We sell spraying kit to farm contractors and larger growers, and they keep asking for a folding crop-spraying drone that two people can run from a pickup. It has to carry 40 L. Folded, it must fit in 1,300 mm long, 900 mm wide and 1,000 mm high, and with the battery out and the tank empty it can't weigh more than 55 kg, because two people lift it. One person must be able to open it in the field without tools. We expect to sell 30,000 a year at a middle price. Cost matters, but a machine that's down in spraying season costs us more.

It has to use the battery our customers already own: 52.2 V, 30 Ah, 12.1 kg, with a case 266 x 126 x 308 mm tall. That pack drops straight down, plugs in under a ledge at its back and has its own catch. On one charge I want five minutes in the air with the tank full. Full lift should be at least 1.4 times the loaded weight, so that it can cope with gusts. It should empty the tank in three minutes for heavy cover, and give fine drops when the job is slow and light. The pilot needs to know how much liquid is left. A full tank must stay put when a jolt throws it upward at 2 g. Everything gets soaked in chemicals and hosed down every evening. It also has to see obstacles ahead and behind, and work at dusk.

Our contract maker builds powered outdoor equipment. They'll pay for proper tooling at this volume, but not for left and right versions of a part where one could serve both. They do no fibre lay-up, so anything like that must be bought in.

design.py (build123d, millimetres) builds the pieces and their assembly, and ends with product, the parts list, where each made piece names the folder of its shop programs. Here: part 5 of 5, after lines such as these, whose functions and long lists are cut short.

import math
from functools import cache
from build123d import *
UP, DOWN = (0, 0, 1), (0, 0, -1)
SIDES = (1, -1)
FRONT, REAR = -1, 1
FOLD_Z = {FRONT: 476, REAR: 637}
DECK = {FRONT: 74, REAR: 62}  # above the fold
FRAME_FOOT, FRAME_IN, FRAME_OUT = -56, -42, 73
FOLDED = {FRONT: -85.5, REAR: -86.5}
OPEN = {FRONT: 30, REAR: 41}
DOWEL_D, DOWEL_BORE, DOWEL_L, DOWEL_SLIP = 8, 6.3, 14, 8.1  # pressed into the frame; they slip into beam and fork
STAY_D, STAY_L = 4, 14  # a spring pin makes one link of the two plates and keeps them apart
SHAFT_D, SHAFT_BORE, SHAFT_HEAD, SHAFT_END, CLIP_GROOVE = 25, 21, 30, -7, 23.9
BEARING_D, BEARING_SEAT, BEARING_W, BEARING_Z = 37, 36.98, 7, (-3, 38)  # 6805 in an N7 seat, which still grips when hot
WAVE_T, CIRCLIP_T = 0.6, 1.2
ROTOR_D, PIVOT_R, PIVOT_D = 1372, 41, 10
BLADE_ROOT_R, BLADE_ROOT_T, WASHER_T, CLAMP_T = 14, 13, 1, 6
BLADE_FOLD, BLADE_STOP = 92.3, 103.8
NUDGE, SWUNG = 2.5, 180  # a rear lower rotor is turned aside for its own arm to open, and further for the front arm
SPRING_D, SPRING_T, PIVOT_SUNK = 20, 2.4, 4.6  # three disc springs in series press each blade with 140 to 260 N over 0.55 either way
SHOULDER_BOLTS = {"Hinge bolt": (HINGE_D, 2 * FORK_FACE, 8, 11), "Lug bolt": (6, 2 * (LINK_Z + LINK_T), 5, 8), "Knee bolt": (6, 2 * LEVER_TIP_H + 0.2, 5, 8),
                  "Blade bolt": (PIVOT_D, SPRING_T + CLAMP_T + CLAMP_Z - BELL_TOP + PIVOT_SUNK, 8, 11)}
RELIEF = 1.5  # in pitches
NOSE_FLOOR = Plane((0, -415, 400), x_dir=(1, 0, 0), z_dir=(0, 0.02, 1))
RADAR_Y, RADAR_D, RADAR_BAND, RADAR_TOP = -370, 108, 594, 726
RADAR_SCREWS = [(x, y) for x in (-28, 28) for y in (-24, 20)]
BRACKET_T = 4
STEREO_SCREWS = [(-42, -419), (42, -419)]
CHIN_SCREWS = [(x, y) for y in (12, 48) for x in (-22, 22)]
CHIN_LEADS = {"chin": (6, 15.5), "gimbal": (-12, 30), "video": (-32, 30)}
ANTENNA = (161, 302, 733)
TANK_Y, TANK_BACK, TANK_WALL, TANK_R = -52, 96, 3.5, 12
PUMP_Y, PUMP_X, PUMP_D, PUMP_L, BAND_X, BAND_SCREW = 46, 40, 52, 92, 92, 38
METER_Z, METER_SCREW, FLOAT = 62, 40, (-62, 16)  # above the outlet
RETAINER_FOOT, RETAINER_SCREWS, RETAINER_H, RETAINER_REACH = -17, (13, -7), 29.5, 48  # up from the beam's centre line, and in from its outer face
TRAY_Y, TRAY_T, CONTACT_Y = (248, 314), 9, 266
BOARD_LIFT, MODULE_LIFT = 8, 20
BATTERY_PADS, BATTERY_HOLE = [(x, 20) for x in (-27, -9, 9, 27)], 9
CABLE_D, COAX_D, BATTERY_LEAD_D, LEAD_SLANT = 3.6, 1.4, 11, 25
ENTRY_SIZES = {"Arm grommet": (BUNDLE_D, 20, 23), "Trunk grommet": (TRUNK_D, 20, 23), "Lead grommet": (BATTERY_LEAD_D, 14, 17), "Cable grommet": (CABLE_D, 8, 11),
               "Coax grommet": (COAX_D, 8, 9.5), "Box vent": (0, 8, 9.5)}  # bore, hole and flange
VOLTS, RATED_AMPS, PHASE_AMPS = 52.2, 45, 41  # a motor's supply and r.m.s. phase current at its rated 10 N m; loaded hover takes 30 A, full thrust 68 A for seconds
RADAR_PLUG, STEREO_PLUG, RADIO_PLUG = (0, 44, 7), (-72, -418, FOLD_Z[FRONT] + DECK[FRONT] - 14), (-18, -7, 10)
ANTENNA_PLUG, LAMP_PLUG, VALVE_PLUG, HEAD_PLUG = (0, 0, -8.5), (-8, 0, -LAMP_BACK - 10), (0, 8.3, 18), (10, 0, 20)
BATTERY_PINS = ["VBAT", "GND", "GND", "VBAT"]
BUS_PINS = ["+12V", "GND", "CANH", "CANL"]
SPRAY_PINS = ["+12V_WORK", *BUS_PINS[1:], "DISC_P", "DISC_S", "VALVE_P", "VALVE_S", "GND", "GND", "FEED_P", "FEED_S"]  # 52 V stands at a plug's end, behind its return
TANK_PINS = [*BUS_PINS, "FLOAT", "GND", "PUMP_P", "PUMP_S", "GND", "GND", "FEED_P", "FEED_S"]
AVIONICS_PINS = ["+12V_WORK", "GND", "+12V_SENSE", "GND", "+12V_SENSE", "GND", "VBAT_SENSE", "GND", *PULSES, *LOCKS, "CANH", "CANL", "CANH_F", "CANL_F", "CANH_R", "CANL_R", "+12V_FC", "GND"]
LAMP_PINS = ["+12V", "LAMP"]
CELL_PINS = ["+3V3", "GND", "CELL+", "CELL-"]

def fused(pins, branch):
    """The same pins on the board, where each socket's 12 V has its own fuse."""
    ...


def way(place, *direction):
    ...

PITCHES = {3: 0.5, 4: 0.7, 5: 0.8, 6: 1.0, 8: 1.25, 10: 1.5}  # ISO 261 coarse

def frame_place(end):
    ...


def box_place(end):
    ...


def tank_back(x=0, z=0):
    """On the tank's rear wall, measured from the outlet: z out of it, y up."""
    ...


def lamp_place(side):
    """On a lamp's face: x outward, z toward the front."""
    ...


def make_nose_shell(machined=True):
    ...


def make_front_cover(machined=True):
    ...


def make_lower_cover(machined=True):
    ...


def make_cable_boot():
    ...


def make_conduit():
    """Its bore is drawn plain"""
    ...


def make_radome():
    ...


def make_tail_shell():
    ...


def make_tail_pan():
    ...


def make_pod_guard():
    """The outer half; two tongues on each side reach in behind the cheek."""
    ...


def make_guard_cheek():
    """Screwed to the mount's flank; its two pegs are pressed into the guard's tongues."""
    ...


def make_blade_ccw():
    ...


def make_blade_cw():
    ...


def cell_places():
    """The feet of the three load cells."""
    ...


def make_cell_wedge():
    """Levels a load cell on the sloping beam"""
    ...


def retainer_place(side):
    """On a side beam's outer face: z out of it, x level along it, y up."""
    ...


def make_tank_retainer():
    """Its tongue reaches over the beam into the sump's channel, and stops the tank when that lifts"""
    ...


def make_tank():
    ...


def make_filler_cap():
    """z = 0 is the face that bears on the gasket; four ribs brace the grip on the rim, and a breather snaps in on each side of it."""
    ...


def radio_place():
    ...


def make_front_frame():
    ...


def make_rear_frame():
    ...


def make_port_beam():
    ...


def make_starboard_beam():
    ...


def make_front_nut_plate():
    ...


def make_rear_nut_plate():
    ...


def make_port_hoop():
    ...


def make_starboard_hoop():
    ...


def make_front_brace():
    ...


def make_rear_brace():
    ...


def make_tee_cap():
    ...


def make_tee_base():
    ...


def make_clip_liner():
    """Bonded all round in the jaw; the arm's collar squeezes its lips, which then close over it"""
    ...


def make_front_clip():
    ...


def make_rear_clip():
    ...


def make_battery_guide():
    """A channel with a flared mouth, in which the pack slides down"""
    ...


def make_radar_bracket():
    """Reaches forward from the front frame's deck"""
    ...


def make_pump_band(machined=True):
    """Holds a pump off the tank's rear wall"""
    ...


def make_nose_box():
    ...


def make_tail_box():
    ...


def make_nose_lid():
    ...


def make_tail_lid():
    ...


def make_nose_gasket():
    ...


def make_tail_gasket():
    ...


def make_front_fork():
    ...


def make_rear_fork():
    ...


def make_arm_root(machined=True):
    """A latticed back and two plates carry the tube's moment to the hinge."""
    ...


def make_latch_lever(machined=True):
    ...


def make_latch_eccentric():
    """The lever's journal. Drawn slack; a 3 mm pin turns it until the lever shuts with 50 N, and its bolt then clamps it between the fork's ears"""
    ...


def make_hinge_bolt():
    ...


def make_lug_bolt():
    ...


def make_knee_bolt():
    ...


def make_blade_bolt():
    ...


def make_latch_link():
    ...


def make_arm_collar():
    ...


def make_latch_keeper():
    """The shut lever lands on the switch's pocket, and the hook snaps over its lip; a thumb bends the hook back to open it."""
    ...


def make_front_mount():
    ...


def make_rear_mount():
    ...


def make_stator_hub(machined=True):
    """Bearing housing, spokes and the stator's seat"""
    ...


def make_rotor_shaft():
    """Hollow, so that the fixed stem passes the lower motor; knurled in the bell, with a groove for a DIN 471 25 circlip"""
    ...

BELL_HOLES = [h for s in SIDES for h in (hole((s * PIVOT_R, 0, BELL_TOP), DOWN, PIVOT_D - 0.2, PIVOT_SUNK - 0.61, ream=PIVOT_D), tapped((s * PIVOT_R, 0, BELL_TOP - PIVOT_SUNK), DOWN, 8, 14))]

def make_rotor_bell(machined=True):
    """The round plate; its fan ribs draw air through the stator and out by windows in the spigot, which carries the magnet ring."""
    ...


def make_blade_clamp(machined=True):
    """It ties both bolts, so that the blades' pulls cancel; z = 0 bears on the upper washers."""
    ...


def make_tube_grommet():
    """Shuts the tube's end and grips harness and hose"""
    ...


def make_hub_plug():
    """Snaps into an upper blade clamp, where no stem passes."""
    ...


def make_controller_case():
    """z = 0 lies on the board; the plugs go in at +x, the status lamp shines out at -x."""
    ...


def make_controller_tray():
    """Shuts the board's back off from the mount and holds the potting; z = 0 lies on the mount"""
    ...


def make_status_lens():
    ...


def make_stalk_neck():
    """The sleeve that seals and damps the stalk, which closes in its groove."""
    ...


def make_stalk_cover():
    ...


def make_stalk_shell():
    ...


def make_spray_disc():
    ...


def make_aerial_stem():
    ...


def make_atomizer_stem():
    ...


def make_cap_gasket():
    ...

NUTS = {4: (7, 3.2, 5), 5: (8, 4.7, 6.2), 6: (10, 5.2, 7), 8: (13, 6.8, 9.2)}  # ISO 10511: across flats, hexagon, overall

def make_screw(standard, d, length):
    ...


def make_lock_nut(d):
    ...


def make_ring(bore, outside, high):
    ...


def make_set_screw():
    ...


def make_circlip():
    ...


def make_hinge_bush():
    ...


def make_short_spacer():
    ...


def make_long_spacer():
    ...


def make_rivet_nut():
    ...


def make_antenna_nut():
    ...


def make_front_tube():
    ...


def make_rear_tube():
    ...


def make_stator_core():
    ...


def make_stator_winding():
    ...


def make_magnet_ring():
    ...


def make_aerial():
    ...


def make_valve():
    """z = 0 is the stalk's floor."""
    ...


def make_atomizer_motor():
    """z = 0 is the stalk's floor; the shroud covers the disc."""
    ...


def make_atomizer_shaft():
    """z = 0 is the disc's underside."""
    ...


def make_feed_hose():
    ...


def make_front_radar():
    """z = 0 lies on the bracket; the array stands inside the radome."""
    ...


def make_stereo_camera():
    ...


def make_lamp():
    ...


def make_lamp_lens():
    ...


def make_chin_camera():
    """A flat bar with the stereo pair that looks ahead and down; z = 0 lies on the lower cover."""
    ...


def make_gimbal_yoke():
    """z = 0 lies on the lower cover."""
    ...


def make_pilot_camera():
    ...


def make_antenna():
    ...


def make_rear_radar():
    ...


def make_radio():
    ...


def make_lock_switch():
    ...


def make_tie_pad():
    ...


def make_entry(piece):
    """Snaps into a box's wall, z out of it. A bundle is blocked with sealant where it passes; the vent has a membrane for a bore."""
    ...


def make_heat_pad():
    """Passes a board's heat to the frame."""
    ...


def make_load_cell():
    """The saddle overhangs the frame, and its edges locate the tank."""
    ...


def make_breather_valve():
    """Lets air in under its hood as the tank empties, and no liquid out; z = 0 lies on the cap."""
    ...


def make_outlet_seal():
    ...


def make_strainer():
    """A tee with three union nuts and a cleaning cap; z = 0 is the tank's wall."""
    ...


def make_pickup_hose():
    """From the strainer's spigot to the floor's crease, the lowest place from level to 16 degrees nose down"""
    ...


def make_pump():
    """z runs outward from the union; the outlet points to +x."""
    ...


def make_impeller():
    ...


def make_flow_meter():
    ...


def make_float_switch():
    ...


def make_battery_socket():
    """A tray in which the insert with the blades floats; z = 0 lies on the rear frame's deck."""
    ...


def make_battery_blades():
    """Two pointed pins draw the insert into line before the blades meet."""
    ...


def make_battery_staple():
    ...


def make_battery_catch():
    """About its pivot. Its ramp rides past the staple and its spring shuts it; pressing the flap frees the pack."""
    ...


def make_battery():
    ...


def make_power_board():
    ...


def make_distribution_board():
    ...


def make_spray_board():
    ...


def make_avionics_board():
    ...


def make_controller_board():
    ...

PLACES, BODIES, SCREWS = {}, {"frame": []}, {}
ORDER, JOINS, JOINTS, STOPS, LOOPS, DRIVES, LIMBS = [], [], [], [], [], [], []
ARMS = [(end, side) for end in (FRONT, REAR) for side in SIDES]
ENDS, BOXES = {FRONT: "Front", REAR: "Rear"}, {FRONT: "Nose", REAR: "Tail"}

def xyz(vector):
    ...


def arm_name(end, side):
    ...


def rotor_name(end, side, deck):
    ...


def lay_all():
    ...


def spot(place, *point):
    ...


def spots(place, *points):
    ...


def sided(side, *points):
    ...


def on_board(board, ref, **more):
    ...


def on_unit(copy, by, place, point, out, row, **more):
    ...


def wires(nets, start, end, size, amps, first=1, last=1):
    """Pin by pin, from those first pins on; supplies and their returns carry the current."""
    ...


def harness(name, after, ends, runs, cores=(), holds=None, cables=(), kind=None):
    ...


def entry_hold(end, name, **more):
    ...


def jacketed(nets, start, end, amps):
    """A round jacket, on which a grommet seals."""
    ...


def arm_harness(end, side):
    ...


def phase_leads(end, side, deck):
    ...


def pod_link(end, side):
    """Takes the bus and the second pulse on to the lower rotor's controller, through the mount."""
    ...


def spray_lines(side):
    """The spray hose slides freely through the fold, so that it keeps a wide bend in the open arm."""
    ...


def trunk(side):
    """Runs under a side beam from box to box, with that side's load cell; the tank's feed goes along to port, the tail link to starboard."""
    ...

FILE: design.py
def short_leads():
    nose, tail, world, floor, deck = box_place(FRONT), box_place(REAR), Location(), NOSE_FLOOR.location, FOLD_Z[FRONT] + DECK[FRONT]
    lead = lambda copy, place, point, out, by="lead": on_unit(copy, by, place, point, out, UP if out[0] else (1, 0, 0))
    threaded = lambda board, ref: on_board(board, ref, fitted_in_place=True, keyed="by a label")
    socket_lead = lambda x: lead("Battery socket-1", world, (-x, TRAY_Y[1], FOLD_Z[REAR] + DECK[REAR] + 7), (0, 1, 0))
    for n, (net, (x, y)) in enumerate(zip(BATTERY_PINS, BATTERY_PADS)):
        ends = {"socket": socket_lead(x), "pad": on_board("Power", f"J{14 + n}", out=xyz(way(tail, 0, 0.75, 0.65)))}
        runs, cores = [["socket", spot(tail, x, 69, -4), "box", spot(tail, x, 36, 19), "pad"]], wires([net], "socket", "pad", "AWG1 silicone", 4 * RATED_AMPS)
        yield harness(f"Battery lead {n + 1}", "Battery socket-1", ends, runs, cores, {"box": entry_hold(REAR, ("battery", n))}, kind="Battery lead")
    for s, board, ref, pins, amps in ((1, "Spray", "J11", SPRAY_PINS, 2.3), (-1, "Avionics", "J12", AVIONICS_PINS, 1)):
        ends = {"a": on_board("Distribution", ref, keyed="wired pin to pin, so either end serves"), "b": on_board(board, "J1")}
        yield harness(board + " link", "Battery socket-1", ends, [["a", *spots(nose, (s * 17, 47, 42), (s * 22, 37, 55)), "b"]], wires(pins, "a", "b", "AWG22" if s > 0 else "AWG24", amps))
    ends = {"a": on_board("Avionics", "J6", keyed="by a label"), "b": on_unit("Radio-1", "JST PH 4", radio_place(), RADIO_PLUG, UP, (1, 0, 0), keyed="by a label")}
    yield harness("Radio lead", "Battery socket-1", ends, [["a", *spots(nose, (-80, -14, 54), (-106, 22, 40)), "b"]], wires(fused(BUS_PINS, "RADIO"), "a", "b", "AWG24", 0.4))
    radar = lead("Front radar-1", Pos(0, RADAR_Y, deck + BRACKET_T), RADAR_PLUG, (0, 1, 0), "M8 4")
    stereo, rear_radar = lead("Stereo camera-1", world, STEREO_PLUG, (-1, 0, 0), "M5 4"), lead("Rear radar-1", frame_place(REAR), (22, 58, FRAME_FOOT - 27), (0, 1, 0))
    # each leaves its box by a grommet: its plug on the board, its nets, its far end, its way inside and outside, and its current
    units = [("Radar", "radar", "Avionics", "J2", fused(BUS_PINS, "RADAR"), radar, [(-62, 16, 58), (-88, 16, 46), (-99, 36, 28)], [[-96, -340, 556], [-62, -304, 556], [-24, -282, 558]], 1),
             ("Stereo camera", "stereo", "Avionics", "J3", fused(BUS_PINS, "STEREO"), stereo, [(-80, 32, 58), (-115, 36, 52)], [[-154, -392, 522], [-140, -410, 528]], 0.2),
             ("Chin camera", "chin", "Avionics", "J4", fused(BUS_PINS, "CHIN"), lead("Chin camera-1", floor, (*CHIN_LEADS["chin"], 0), UP), [(-16, -24, 58), (2, -38, 56)], [], 0.2),
             ("Gimbal", "gimbal", "Avionics", "J5", fused(BUS_PINS, "GIMBAL"), lead("Gimbal yoke-1", floor, (*CHIN_LEADS["gimbal"], 0), UP), [(-36, -30, 58), (-16, -42, 55)], [], 0.3),
             ("Load cell", "cell", "Spray", "J3", CELL_PINS, lead("Load cell-1", cell_places()[0], (0, -18, 8), (0, -1, 0)), [(84, 8, 57), (98, 24, 42), (100, 42, 26)], [[96, -338, 556], [80, -300, 555], [66, -250, 556]], 0.01),
             ("Rear radar", "radar", "Power", "J11", fused(BUS_PINS, "RADAR"), rear_radar, [(-42, -34, 24), (-38, -22, 36), (-22, -30, 38)], [[32, 370, 558]], 0.5),
             ("Gauge", "gauge", "Power", "J18", BUS_PINS[2:], socket_lead(42), [(24, 3, 37), (40, 14, 32), (48, 34, 22)], [[-46, 360, 708]], 0.02)]
    for n, s, word, inside in ((1, 1, "Port", [(-52, 3, 58), (20, 0, 56), (110, 18, 52)]), (2, -1, "Starboard", [(-92, 6, 58), (-120, 18, 52)])):
        lamp, outside = lead(f"Lamp-{n}", lamp_place(s), LAMP_PLUG, DOWN, "M5 3"), sided(s, (154, -392, 500), (140, -406, 496), (112, -404, 502))
        units.append((word + " lamp", ("lamp", s), "Avionics", f"J{6 + n}", fused(LAMP_PINS, "LAMP"), lamp, inside, outside, 0.5))
        antenna = {**lead(f"Antenna-{n}", Pos(s * ANTENNA[0], *ANTENNA[1:]), ANTENNA_PLUG, DOWN, "M5 4"), "exit": [0, 1, 0]}
        inside, outside = sided(-s, (84, 30, 23), (62, 8, 30), (34, -16, 36)), sided(s, (162, 350, 708), (140, 384, 712), (104, 382, 716))
        units.append((word + " antenna", ("antenna", s), "Power", f"J{14 - n}", fused(BUS_PINS, "RTK" + word[0]), antenna, inside, outside, 0.1))
    for name, entry, board, ref, nets, far, inside, outside, amps in units:
        end, after = (REAR, "Rear radar-1") if board == "Power" else (FRONT, "@chin")
        run = ["a", *spots(box_place(end), *inside), "box", *outside, "b"]
        yield harness(name + " lead", after, {"a": threaded(board, ref), "b": far}, [run], (), {"box": entry_hold(end, entry)}, [jacketed(nets, "a", "b", amps)])
    ends = {"camera": lead("Gimbal yoke-1", floor, (*CHIN_LEADS["video"], 0), UP), "radio": on_unit("Radio-1", "U.FL", radio_place(), (-28, -9, 10), UP, (1, 0, 0), exit=DOWN, fitted_in_place=True, keyed="by its length")}
    run = ["camera", "box", *spots(nose, (-46, -42, 52), (-90, -38, 48), (-120, -8, 40), (-123, 12, 18)), "radio"]
    yield harness("Video lead", "@chin", ends, [run], (), {"box": entry_hold(FRONT, "video")}, [{"kind": "coax", "d": COAX_D, "from": "camera", "to": "radio"}])
    ends = {"box": on_unit("Flow meter-1", "lead", tank_back(0, METER_Z), (32, 11, 22), (1, 0, 0), UP, pitch=1.2), "float": on_unit("Float switch-1", "lead", tank_back(*FLOAT), (0, 0, 9), UP, (1, 0, 0), pitch=1.2)}
    yield harness("Float lead", "@cap", ends, [["box", [-56, 116, 380], [-62, 113, 348], "float"]], wires(TANK_PINS[4:6], "box", "float", "AWG26", 0.01))


def harnesses():
    rotors = [phase_leads(end, side, deck) for end, side in ARMS for deck in SIDES]
    return [trunk(1), trunk(-1), *(arm_harness(*arm) for arm in ARMS), *(pod_link(*arm) for arm in ARMS), *rotors, *spray_lines(1), *spray_lines(-1), *short_leads()]


# ---------------------------------------------------------------- the product

GREY, BLACK, COATED = "#a9adb1 plastic", "#202124 plastic", "#1c1d1f paint"
MADE = {  # material and finish
    **dict.fromkeys(["Nose shell", "Front cover", "Lower cover", "Tail shell", "Tail pan"], ("PC-ABS", GREY)),
    "Radome": ("ASA", "#b0b5ba plastic"),
    "Cable boot": ("TPU", "#44474a plastic"),
    **dict.fromkeys(["Pod guard", "Guard cheek"], ("PP", "#343436 plastic")),
    **dict.fromkeys(["Blade ccw", "Blade cw"], ("PA6-GF30", "#f2f2f0 plastic")),
    "Tank": ("HDPE", "#cfcfcc plastic"),
    "Filler cap": ("PP", "#cdd1ce plastic"),
    **dict.fromkeys(["Front frame", "Rear frame", "Front fork", "Rear fork", "Arm root", "Latch lever", "Front mount", "Rear mount", "Stator hub", "Rotor bell", "Blade clamp"], ("aluminium A380", COATED)),
    "Controller case": ("aluminium A380", "#333436 paint"),
    **dict.fromkeys(["Port beam", "Starboard beam", "Port hoop", "Starboard hoop", "Front brace", "Rear brace", "Tank retainer"], ("aluminium 6061-T6", COATED)),
    **dict.fromkeys(["Tee cap", "Tee base", "Battery guide", "Pump band", "Controller tray", "Stalk cover", "Stalk shell", "Front clip", "Rear clip"], ("PA6-GF30", BLACK)),
    **dict.fromkeys(["Front nut plate", "Rear nut plate", "Cell wedge"], ("aluminium 6061-T6", "aluminium")),
    **dict.fromkeys(SHOULDER_BOLTS, ("bolt steel 23MnB4", "zinc steel")),
    "Radar bracket": ("aluminium 5052-H32", "aluminium"),
    **dict.fromkeys(["Latch link", "Aerial stem", "Atomizer stem"], ("stainless steel 304", "stainless steel")),
    **dict.fromkeys(["Rotor shaft", "Latch eccentric"], ("stainless steel 303", "stainless steel")),
    **dict.fromkeys(["Latch keeper", "Arm collar"], ("PA6", BLACK)),
    **dict.fromkeys(["Nose box", "Nose lid", "Tail box", "Tail lid"], ("PBT-GF30 V0", BLACK)),
    "Status lens": ("PC", "clear"),
    **dict.fromkeys(["Stalk neck", "Clip liner", "Hub plug", "Tube grommet"], ("rubber EPDM", "black rubber")),
    **dict.fromkeys(["Cap gasket", "Nose gasket", "Tail gasket"], ("foam", "black rubber")),  # closed-cell EPDM
    "Spray disc": ("acetal (POM)", BLACK),
    **dict.fromkeys(["Power board", "Distribution board", "Spray board", "Avionics board", "Controller board"], ("FR4", "green plastic")),
}


def thread(d, start, along, length, male=False, pitch=None):
    return {"male": male, "d": d, "pitch": pitch or PITCHES[d], "from": xyz(Vector(start)), "to": xyz(Vector(start) + Vector(along) * length)}


THREADS = {piece: [thread(size, (0, 0, -grip - length), UP, length - RELIEF * PITCHES[size], True)] for piece, (_, grip, size, length) in SHOULDER_BOLTS.items()}
THREADS["Rotor bell"] = [thread(h["tap"], h["at"], h["along"], h["tap_depth"]) for h in BELL_HOLES if "tap" in h]


def unit(name, material, finish, grams, *threads):
    return {"bought": name, "material": material, "finish": finish, "grams": grams, **({"threads": list(threads)} if threads else {})}


MOTOR = "frameless outrunner motor 10033, 48 rpm/V, 52 V 4000 W"
ATOMIZER = "sealed atomizer motor with driver, 52 V 120 W"
PUMP = "magnetic-drive impeller pump with brushless motor and driver, 52 V 120 W, 12 L/min"

GIMBAL = "pilot camera with a coax video output, on a tilt servo gimbal, 12 V 3 W"
SPOTLIGHT = "twin LED spotlight 12 V 6 W"
SOCKET = "floating blade battery connector with guide pins and data contacts, 60 V 350 A, 600 A for 30 s"
PACK = "lithium battery pack 14S 52.2 V 30 Ah with protection, thermistor, precharge, fuse, power switch, CAN gauge and sprung latch"
BOUGHT = {
    "Front tube": unit("roll-wrapped carbon tube 50 x 2 x 595, drilled", "carbon fibre", "#2a2b2e plastic", 280),
    "Rear tube": unit("roll-wrapped carbon tube 50 x 2 x 618, drilled", "carbon fibre", "#2a2b2e plastic", 290),
    "Stator core": unit(MOTOR, "steel", "steel", 450),
    "Stator winding": unit(MOTOR, "copper", "copper", 210),
    "Magnet ring": unit(MOTOR, "steel", "#232427 paint", 385),
    "Bearing inner ring": {"bought": "BEARING 6805"},  # C3 play, sealed on both sides; balls and seals left out
    "Bearing outer ring": {"bought": "BEARING 6805"},
    "Wave washer": unit("wave washer 25.2 x 28.6 x 0.3, 1.5 high when free", "spring steel", "steel", 0.4),  # drawn flat, as high as it sits
    "Circlip": {**unit("circlip DIN 471 25 x 1.2", "spring steel", "blackened steel", 2), "flexible": True},
    "Blade washer": unit("PTFE thrust washer 10 x 25 x 1", "PTFE", "#d8d2bd plastic", 1),
    "Disc spring": unit("disc spring DIN 2093 C 20 x 10.2 x 0.5, stack of three in series, 3.45 high when free", "spring steel", "blackened steel", 2.7),  # drawn flat, as high as it sits
    "Hinge bush": unit("flanged steel-backed PTFE bush ISO 3547 10 x 12 x 12", "steel", "zinc steel", 4),
    "Link pin": unit("coiled spring pin 4 x 14, ISO 8750", "stainless steel 304", "stainless steel", 1),
    "Hollow dowel": unit("hollow dowel 8 x 14 for M6", "steel", "zinc steel", 2),
    "Outlet seal": {"bought": "ORING 42x3"},  # in FKM
    "Breather valve": unit("snap-in mushroom breather 22 for a 12 mm hole, with an FKM check valve that opens at 3 mbar", "PP", "#e2e0dc plastic", 3),
    "Set screw": {"bought": "ISO4026 M4x8"},
    **{f"Lock nut M{d}": {"bought": f"ISO10511 M{d}"} for d in NUTS},
    "Antenna nut": {"bought": "ISO4035 M10"},
    "Short spacer": unit("hexagon spacer M3 x 8, male-female", "brass", "brass", 2, thread(3, (0, 0, 0), DOWN, 6, True), thread(3, (0, 0, BOARD_LIFT), DOWN, 6)),
    "Long spacer": unit("hexagon spacer M3 x 20, female", "brass", "brass", 3, thread(3, (0, 0, 0), UP, MODULE_LIFT)),
    "Damping spacer": unit("rubber bobbin mount 8 x 20, M3 female at both ends", "rubber NR", "black rubber", 3, thread(3, (0, 0, 0), UP, MODULE_LIFT)),
    "Rivet nut": unit("sealed closed-end rivet nut M4", "stainless steel 304", "stainless steel", 3, thread(4, (0, 0, 1), DOWN, 11)),
    "Aerial": unit("2.4 and 5.8 GHz rod aerial with SMA jack", "ABS", BLACK, 22),
    "Valve": unit("solenoid valve 12 V 5 W, normally closed, FKM seals", "PP", "#303134 plastic", 95),
    "Atomizer motor": unit(ATOMIZER, "aluminium", COATED, 270),
    "Atomizer shaft": unit(ATOMIZER, "stainless steel 316", "stainless steel", 14, thread(4, (0, 0, 0.2), DOWN, 6.2, True)),
    "Feed hose": unit("silicone hose 12 x 8", "silicone", "#d9b873 plastic", 7),
    "Pick-up hose": unit("silicone elbow hose 26 x 19, 90 degrees, FKM lined", "silicone", "black rubber", 55),
    "Front radar": unit("phased-array radar 12 V 12 W", "aluminium", "#4a4c4f paint", 620, *(thread(4, (*p, 0), UP, 10) for p in RADAR_SCREWS)),
    "Rear radar": unit("rear and downward radar 12 V 6 W", "PC", "#46484b plastic", 260),
    "Stereo camera": unit("stereo camera with depth processor, 12 V 2 W", "aluminium", COATED, 80, *(thread(3, (*p, FOLD_Z[FRONT] + DECK[FRONT]), DOWN, 8) for p in STEREO_SCREWS)),
    "Chin camera": unit("downward stereo camera with depth processor, 12 V 2 W", "aluminium", "#303134 paint", 120, *(thread(4, (*p, 0), DOWN, 9) for p in CHIN_SCREWS[:2])),
    "Gimbal yoke": unit(GIMBAL, "aluminium", "#66696c paint", 110, *(thread(4, (*p, 0), DOWN, 9) for p in CHIN_SCREWS[2:])),
    "Pilot camera": unit(GIMBAL, "aluminium", "#4c4e51 paint", 55),
    "Lamp": {**unit(SPOTLIGHT, "aluminium", "#404245 paint", 70), "inside": "chrome"},
    "Lamp lens": unit(SPOTLIGHT, "PC", "clear", 1),
    "Antenna": unit("RTK satellite antenna with receiver and compass, 12 V 1 W", "ASA", GREY, 60, thread(10, (0, 0, 0), DOWN, 7.5, True)),
    "Radio": unit("radio link module with video encoder, 12 V 5 W", "aluminium", "aluminium", 35),
    "Lock switch": unit("inductive proximity switch 12 V, open collector, 2 mm on aluminium", "PBT", BLACK, 4),
    **{piece: unit(f"IP67 sealing grommet for a {bore} mm cable and a {root} mm hole", "rubber EPDM", "black rubber", round(flange**2 / 300, 1)) for piece, (bore, root, flange) in ENTRY_SIZES.items() if bore},
    "Box vent": unit("IP67 snap-in membrane vent for an 8 mm hole", "silicone", "white plastic", 0.5),
    "Heat pad": unit("thermal gap pad 62 x 40 x 8, 3 W/mK, tacky", "silicone", "#8a8fa8 plastic", 50),
    "Conduit": unit("slit corrugated conduit NW 22, cut to 39", "PA6", BLACK, 3),
    "Tie pad": unit("bond-on cable tie mount 20 x 20", "PA6", BLACK, 1),
    "Load cell": unit("load cell 100 kg with overload stop and a 36 x 64 saddle", "aluminium", COATED, 85),
    "Strainer": unit("tee strainer, 50 mesh, with a compression inlet, union nuts and FKM seals", "PP", BLACK, 170, *(thread(36, (s * PUMP_X, 0, PUMP_Y), (-s, 0, 0), 12, pitch=2) for s in SIDES)),
    "Pump": unit(PUMP, "PP", BLACK, 480, thread(36, (0, 0, 0), DOWN, 12, True, 2)),
    "Impeller": unit(PUMP, "PP", "#d8d2bd plastic", 45),
    "Flow meter": unit("two-channel electromagnetic flow meter with junction box, 12 V 1 W", "PP", BLACK, 210),
    "Float switch": unit("side-entry float switch with sealing grommet", "PP", "white plastic", 15),
    "Battery socket": unit(SOCKET, "PBT", "#8f9397 plastic", 150),
    "Battery blades": unit(SOCKET, "copper", "brass", 35),
    "Battery staple": unit("footman loop 26 x 8", "stainless steel 316", "stainless steel", 7),
    "Battery": unit(PACK, "aluminium", "#6b6e72 paint", 12100),
    "Battery catch": unit(PACK, "aluminium", "#6b6e72 paint", 10),
}


def folder(piece):
    return piece.lower().replace(" ", "_")


def copies(piece, shape):
    return [place * shape for place in PLACES[piece]]


def screws(piece):
    return copies(piece, make_screw(*SCREWS[piece]))


def show():
    """The rear arms open first, and their lower blades are swung clear of the front pods."""
    opened = lambda end: {arm_name(end, s) + " arm": OPEN[end] - FOLDED[end] for s in SIDES}
    swung = lambda angle: {rotor_name(REAR, s, -1): -s * angle for s in SIDES}
    blades = {joint["name"]: BLADE_FOLD for joint in JOINTS if " blade " in joint["name"]}
    work = {rotor_name(end, s, deck): 360 * end * s for end, s in ARMS for deck in SIDES}
    work |= {joint["name"]: 360 for joint in JOINTS if joint["name"].endswith(("disc", "pump"))}
    return [{"move": opened(REAR) | swung(NUDGE), "seconds": 1.2}, {"move": opened(FRONT) | swung(SWUNG), "seconds": 1.4}, {"move": blades, "seconds": 1},
            {"light": True, "seconds": 0.3}, {"move": {**work, "camera tilt": 80}, "seconds": 2.4, "steady": True}]


if __name__ == "__main__":
    lay_all()
    assembly = Compound(children=[
        *copies("Front frame", make_front_frame()),  # Front frame
        *copies("Port beam", make_port_beam()),  # Port beam
        *copies("Front nut plate", make_front_nut_plate()),  # Front nut plate
        *copies("Rear nut plate", make_rear_nut_plate()),  # Rear nut plate
        *copies("Starboard beam", make_starboard_beam()),  # Starboard beam
        *copies("Rear frame", make_rear_frame()),  # Rear frame
        *copies("Hollow dowel", make_ring(DOWEL_BORE, DOWEL_D + 0.02, DOWEL_L)),  # Hollow dowel
        *copies("Front fork", make_front_fork()),  # Front fork
        *screws("Cap screw M6x25"),  # Cap screw M6x25
        *screws("Cap screw M6x22"),  # Cap screw M6x22
        *copies("Lock nut M6", make_lock_nut(6)),  # Lock nut M6
        *copies("Tie pad", make_tie_pad()),  # Tie pad
        *copies("Lock switch", make_lock_switch()),  # Lock switch
        *screws("Cap screw M3x10"),  # Cap screw M3x10
        *copies("Rear fork", make_rear_fork()),  # Rear fork
        *copies("Port hoop", make_port_hoop()),  # Port hoop
        *screws("Button screw M6x12"),  # Button screw M6x12
        *copies("Starboard hoop", make_starboard_hoop()),  # Starboard hoop
        *copies("Tee base", make_tee_base()),  # Tee base
        *copies("Front brace", make_front_brace()),  # Front brace
        *copies("Tee cap", make_tee_cap()),  # Tee cap
        *screws("Tapping screw 2.9x13"),  # Tapping screw 2.9x13
        *copies("Rear brace", make_rear_brace()),  # Rear brace
        *copies("Front clip", make_front_clip()),  # Front clip
        *screws("Button screw M4x10"),  # Button screw M4x10
        *copies("Clip liner", make_clip_liner()),  # Clip liner
        *copies("Rear clip", make_rear_clip()),  # Rear clip
        *copies("Battery guide", make_battery_guide()),  # Battery guide
        *screws("Button screw M4x8"),  # Button screw M4x8
        *copies("Load cell", make_load_cell()),  # Load cell
        *copies("Cell wedge", make_cell_wedge()),  # Cell wedge
        *screws("Button screw M4x16"),  # Button screw M4x16
        *screws("Button screw M4x25"),  # Button screw M4x25
        *copies("Short spacer", make_short_spacer()),  # Short spacer
        *copies("Nose box", make_nose_box()),  # Nose box
        *copies("Tail box", make_tail_box()),  # Tail box
        *copies("Nose gasket", make_nose_gasket()),  # Nose gasket
        *copies("Tail gasket", make_tail_gasket()),  # Tail gasket
        *copies("Nose lid", make_nose_lid()),  # Nose lid
        *copies("Tail lid", make_tail_lid()),  # Tail lid
        *copies("Heat pad", make_heat_pad()),  # Heat pad
        *copies("Arm grommet", make_entry("Arm grommet")),  # Arm grommet
        *copies("Trunk grommet", make_entry("Trunk grommet")),  # Trunk grommet
        *copies("Lead grommet", make_entry("Lead grommet")),  # Lead grommet
        *copies("Cable grommet", make_entry("Cable grommet")),  # Cable grommet
        *copies("Coax grommet", make_entry("Coax grommet")),  # Coax grommet
        *copies("Box vent", make_entry("Box vent")),  # Box vent
        *screws("Cap screw M3x8"),  # Cap screw M3x8
        *copies("Power board", make_power_board()),  # Power board
        *copies("Distribution board", make_distribution_board()),  # Distribution board
        *copies("Long spacer", make_long_spacer()),  # Long spacer
        *copies("Damping spacer", make_ring(3, 8, MODULE_LIFT)),  # Damping spacer
        *copies("Spray board", make_spray_board()),  # Spray board
        *copies("Avionics board", make_avionics_board()),  # Avionics board
        *copies("Radio", make_radio()),  # Radio
        *copies("Battery blades", make_battery_blades()),  # Battery blades
        *copies("Battery socket", make_battery_socket()),  # Battery socket
        *copies("Battery staple", make_battery_staple()),  # Battery staple
        *screws("Button screw M4x20"),  # Button screw M4x20
        *screws("Button screw M4x12"),  # Button screw M4x12
        *copies("Rear radar", make_rear_radar()),  # Rear radar
        *copies("Arm root", make_arm_root()),  # Arm root
        *copies("Hinge bush", make_hinge_bush()),  # Hinge bush
        *copies("Front tube", make_front_tube()),  # Front tube
        *copies("Front mount", make_front_mount()),  # Front mount
        *copies("Tube grommet", make_tube_grommet()),  # Tube grommet
        *screws("Button screw M5x8"),  # Button screw M5x8
        *copies("Arm collar", make_arm_collar()),  # Arm collar
        *copies("Latch keeper", make_latch_keeper()),  # Latch keeper
        *copies("Stator hub", make_stator_hub()),  # Stator hub
        *copies("Stator winding", make_stator_winding()),  # Stator winding
        *copies("Stator core", make_stator_core()),  # Stator core
        *copies("Bearing inner ring", make_ring(SHAFT_D, 28.8, BEARING_W)),  # Bearing inner ring
        *copies("Bearing outer ring", make_ring(28.9, BEARING_D, BEARING_W)),  # Bearing outer ring
        *screws("Cap screw M5x20"),  # Cap screw M5x20
        *copies("Rotor bell", make_rotor_bell()),  # Rotor bell
        *copies("Rotor shaft", make_rotor_shaft()),  # Rotor shaft
        *copies("Magnet ring", make_magnet_ring()),  # Magnet ring
        *copies("Wave washer", make_ring(SHAFT_D + 0.2, 28.6, WAVE_T)),  # Wave washer
        *copies("Circlip", make_circlip()),  # Circlip
        *copies("Aerial stem", make_aerial_stem()),  # Aerial stem
        *copies("Set screw", make_set_screw()),  # Set screw
        *copies("Controller tray", make_controller_tray()),  # Controller tray
        *copies("Controller board", make_controller_board()),  # Controller board
        *copies("Controller case", make_controller_case()),  # Controller case
        *screws("Cap screw M3x30"),  # Cap screw M3x30
        *copies("Status lens", make_status_lens()),  # Status lens
        *copies("Pod guard", make_pod_guard()),  # Pod guard
        *copies("Guard cheek", make_guard_cheek()),  # Guard cheek
        *copies("Blade washer", make_ring(PIVOT_D + 0.2, 25, WASHER_T)),  # Blade washer
        *copies("Blade cw", make_blade_cw()),  # Blade cw
        *copies("Blade clamp", make_blade_clamp()),  # Blade clamp
        *copies("Disc spring", make_ring(PIVOT_D + 0.2, SPRING_D, SPRING_T)),  # Disc spring
        *copies("Blade bolt", make_blade_bolt()),  # Blade bolt
        *copies("Hub plug", make_hub_plug()),  # Hub plug
        *copies("Blade ccw", make_blade_ccw()),  # Blade ccw
        *copies("Aerial", make_aerial()),  # Aerial
        *copies("Hinge bolt", make_hinge_bolt()),  # Hinge bolt
        *copies("Lock nut M8", make_lock_nut(8)),  # Lock nut M8
        *copies("Latch link", make_latch_link()),  # Latch link
        *copies("Link pin", make_ring(STAY_D - 1.5, STAY_D + 0.08, STAY_L)),  # Link pin
        *copies("Lug bolt", make_lug_bolt()),  # Lug bolt
        *copies("Lock nut M5", make_lock_nut(5)),  # Lock nut M5
        *copies("Latch lever", make_latch_lever()),  # Latch lever
        *copies("Latch eccentric", make_latch_eccentric()),  # Latch eccentric
        *screws("Button screw M6x70"),  # Button screw M6x70
        *copies("Knee bolt", make_knee_bolt()),  # Knee bolt
        *copies("Rear tube", make_rear_tube()),  # Rear tube
        *copies("Rear mount", make_rear_mount()),  # Rear mount
        *copies("Atomizer stem", make_atomizer_stem()),  # Atomizer stem
        *copies("Stalk neck", make_stalk_neck()),  # Stalk neck
        *copies("Stalk shell", make_stalk_shell()),  # Stalk shell
        *copies("Valve", make_valve()),  # Valve
        *copies("Atomizer shaft", make_atomizer_shaft()),  # Atomizer shaft
        *copies("Atomizer motor", make_atomizer_motor()),  # Atomizer motor
        *copies("Stalk cover", make_stalk_cover()),  # Stalk cover
        *copies("Feed hose", make_feed_hose()),  # Feed hose
        *copies("Spray disc", make_spray_disc()),  # Spray disc
        *copies("Lock nut M4", make_lock_nut(4)),  # Lock nut M4
        *copies("Radar bracket", make_radar_bracket()),  # Radar bracket
        *copies("Front radar", make_front_radar()),  # Front radar
        *copies("Radome", make_radome()),  # Radome
        *copies("Stereo camera", make_stereo_camera()),  # Stereo camera
        *copies("Lower cover", make_lower_cover()),  # Lower cover
        *copies("Chin camera", make_chin_camera()),  # Chin camera
        *copies("Pilot camera", make_pilot_camera()),  # Pilot camera
        *copies("Gimbal yoke", make_gimbal_yoke()),  # Gimbal yoke
        *copies("Cable boot", make_cable_boot()),  # Cable boot
        *copies("Conduit", make_conduit()),  # Conduit
        *copies("Nose shell", make_nose_shell()),  # Nose shell
        *copies("Front cover", make_front_cover()),  # Front cover
        *copies("Lamp lens", make_lamp_lens()),  # Lamp lens
        *copies("Lamp", make_lamp()),  # Lamp
        *screws("Tapping screw 3.5x9.5"),  # Tapping screw 3.5x9.5
        *copies("Tail shell", make_tail_shell()),  # Tail shell
        *copies("Antenna", make_antenna()),  # Antenna
        *copies("Antenna nut", make_antenna_nut()),  # Antenna nut
        *copies("Tail pan", make_tail_pan()),  # Tail pan
        *copies("Tank", make_tank()),  # Tank
        *copies("Rivet nut", make_rivet_nut()),  # Rivet nut
        *copies("Float switch", make_float_switch()),  # Float switch
        *copies("Flow meter", make_flow_meter()),  # Flow meter
        *copies("Outlet seal", make_outlet_seal()),  # Outlet seal
        *copies("Strainer", make_strainer()),  # Strainer
        *copies("Pick-up hose", make_pickup_hose()),  # Pick-up hose
        *copies("Impeller", make_impeller()),  # Impeller
        *copies("Pump", make_pump()),  # Pump
        *copies("Pump band", make_pump_band()),  # Pump band
        *copies("Filler cap", make_filler_cap()),  # Filler cap
        *copies("Cap gasket", make_cap_gasket()),  # Cap gasket
        *copies("Breather valve", make_breather_valve()),  # Breather valve
        *copies("Tank retainer", make_tank_retainer()),  # Tank retainer
        *copies("Battery", make_battery()),  # Battery
        *copies("Battery catch", make_battery_catch()),  # Battery catch
    ])
    product = {
        "name": "Folding coaxial crop-spraying drone, 40 L",
        "yearly": 30000,
        "pieces": {
            **{piece: {"folder": folder(piece), "material": material, "finish": finish, **({"threads": THREADS[piece]} if piece in THREADS else {})} for piece, (material, finish) in MADE.items()},
            **{piece: {"bought": f"{standard} {'' if standard == 'TAPPING' else 'M'}{d}x{length}"} for piece, (standard, d, length) in SCREWS.items()},
            **BOUGHT,
        },
        "bodies": BODIES,
        "joins": JOINS,
        "joints": JOINTS,
        "stops": STOPS,
        "loops": LOOPS,
        "limbs": LIMBS,
        "drives": DRIVES,
        "balances": True,
        "tools": [{"on": "Tank-1", "at": [0, TANK_Y, 540], "payload_kg": 40}],
        "carries": [{"on": ["Tank-1"], "newtons": 400}],
        "harnesses": harnesses(),
        "order": ORDER,
        "show": show(),
        # the mounts' loads are the rotors' full thrust, which acts only with the arms open and latched
        "spec": {"size": [750, 1115, 900], "grams": 52000, "volts": VOLTS, "loads": [
            *({"on": f"{word} mount-1", "newtons": 400, "way": UP} for word in ENDS.values()),
            {"on": "Tank retainer-1", "newtons": 440, "way": UP, "at": spot(retainer_place(1), 0, RETAINER_H, 2 - RETAINER_REACH)}]},  # the full tank, thrown upward
    }
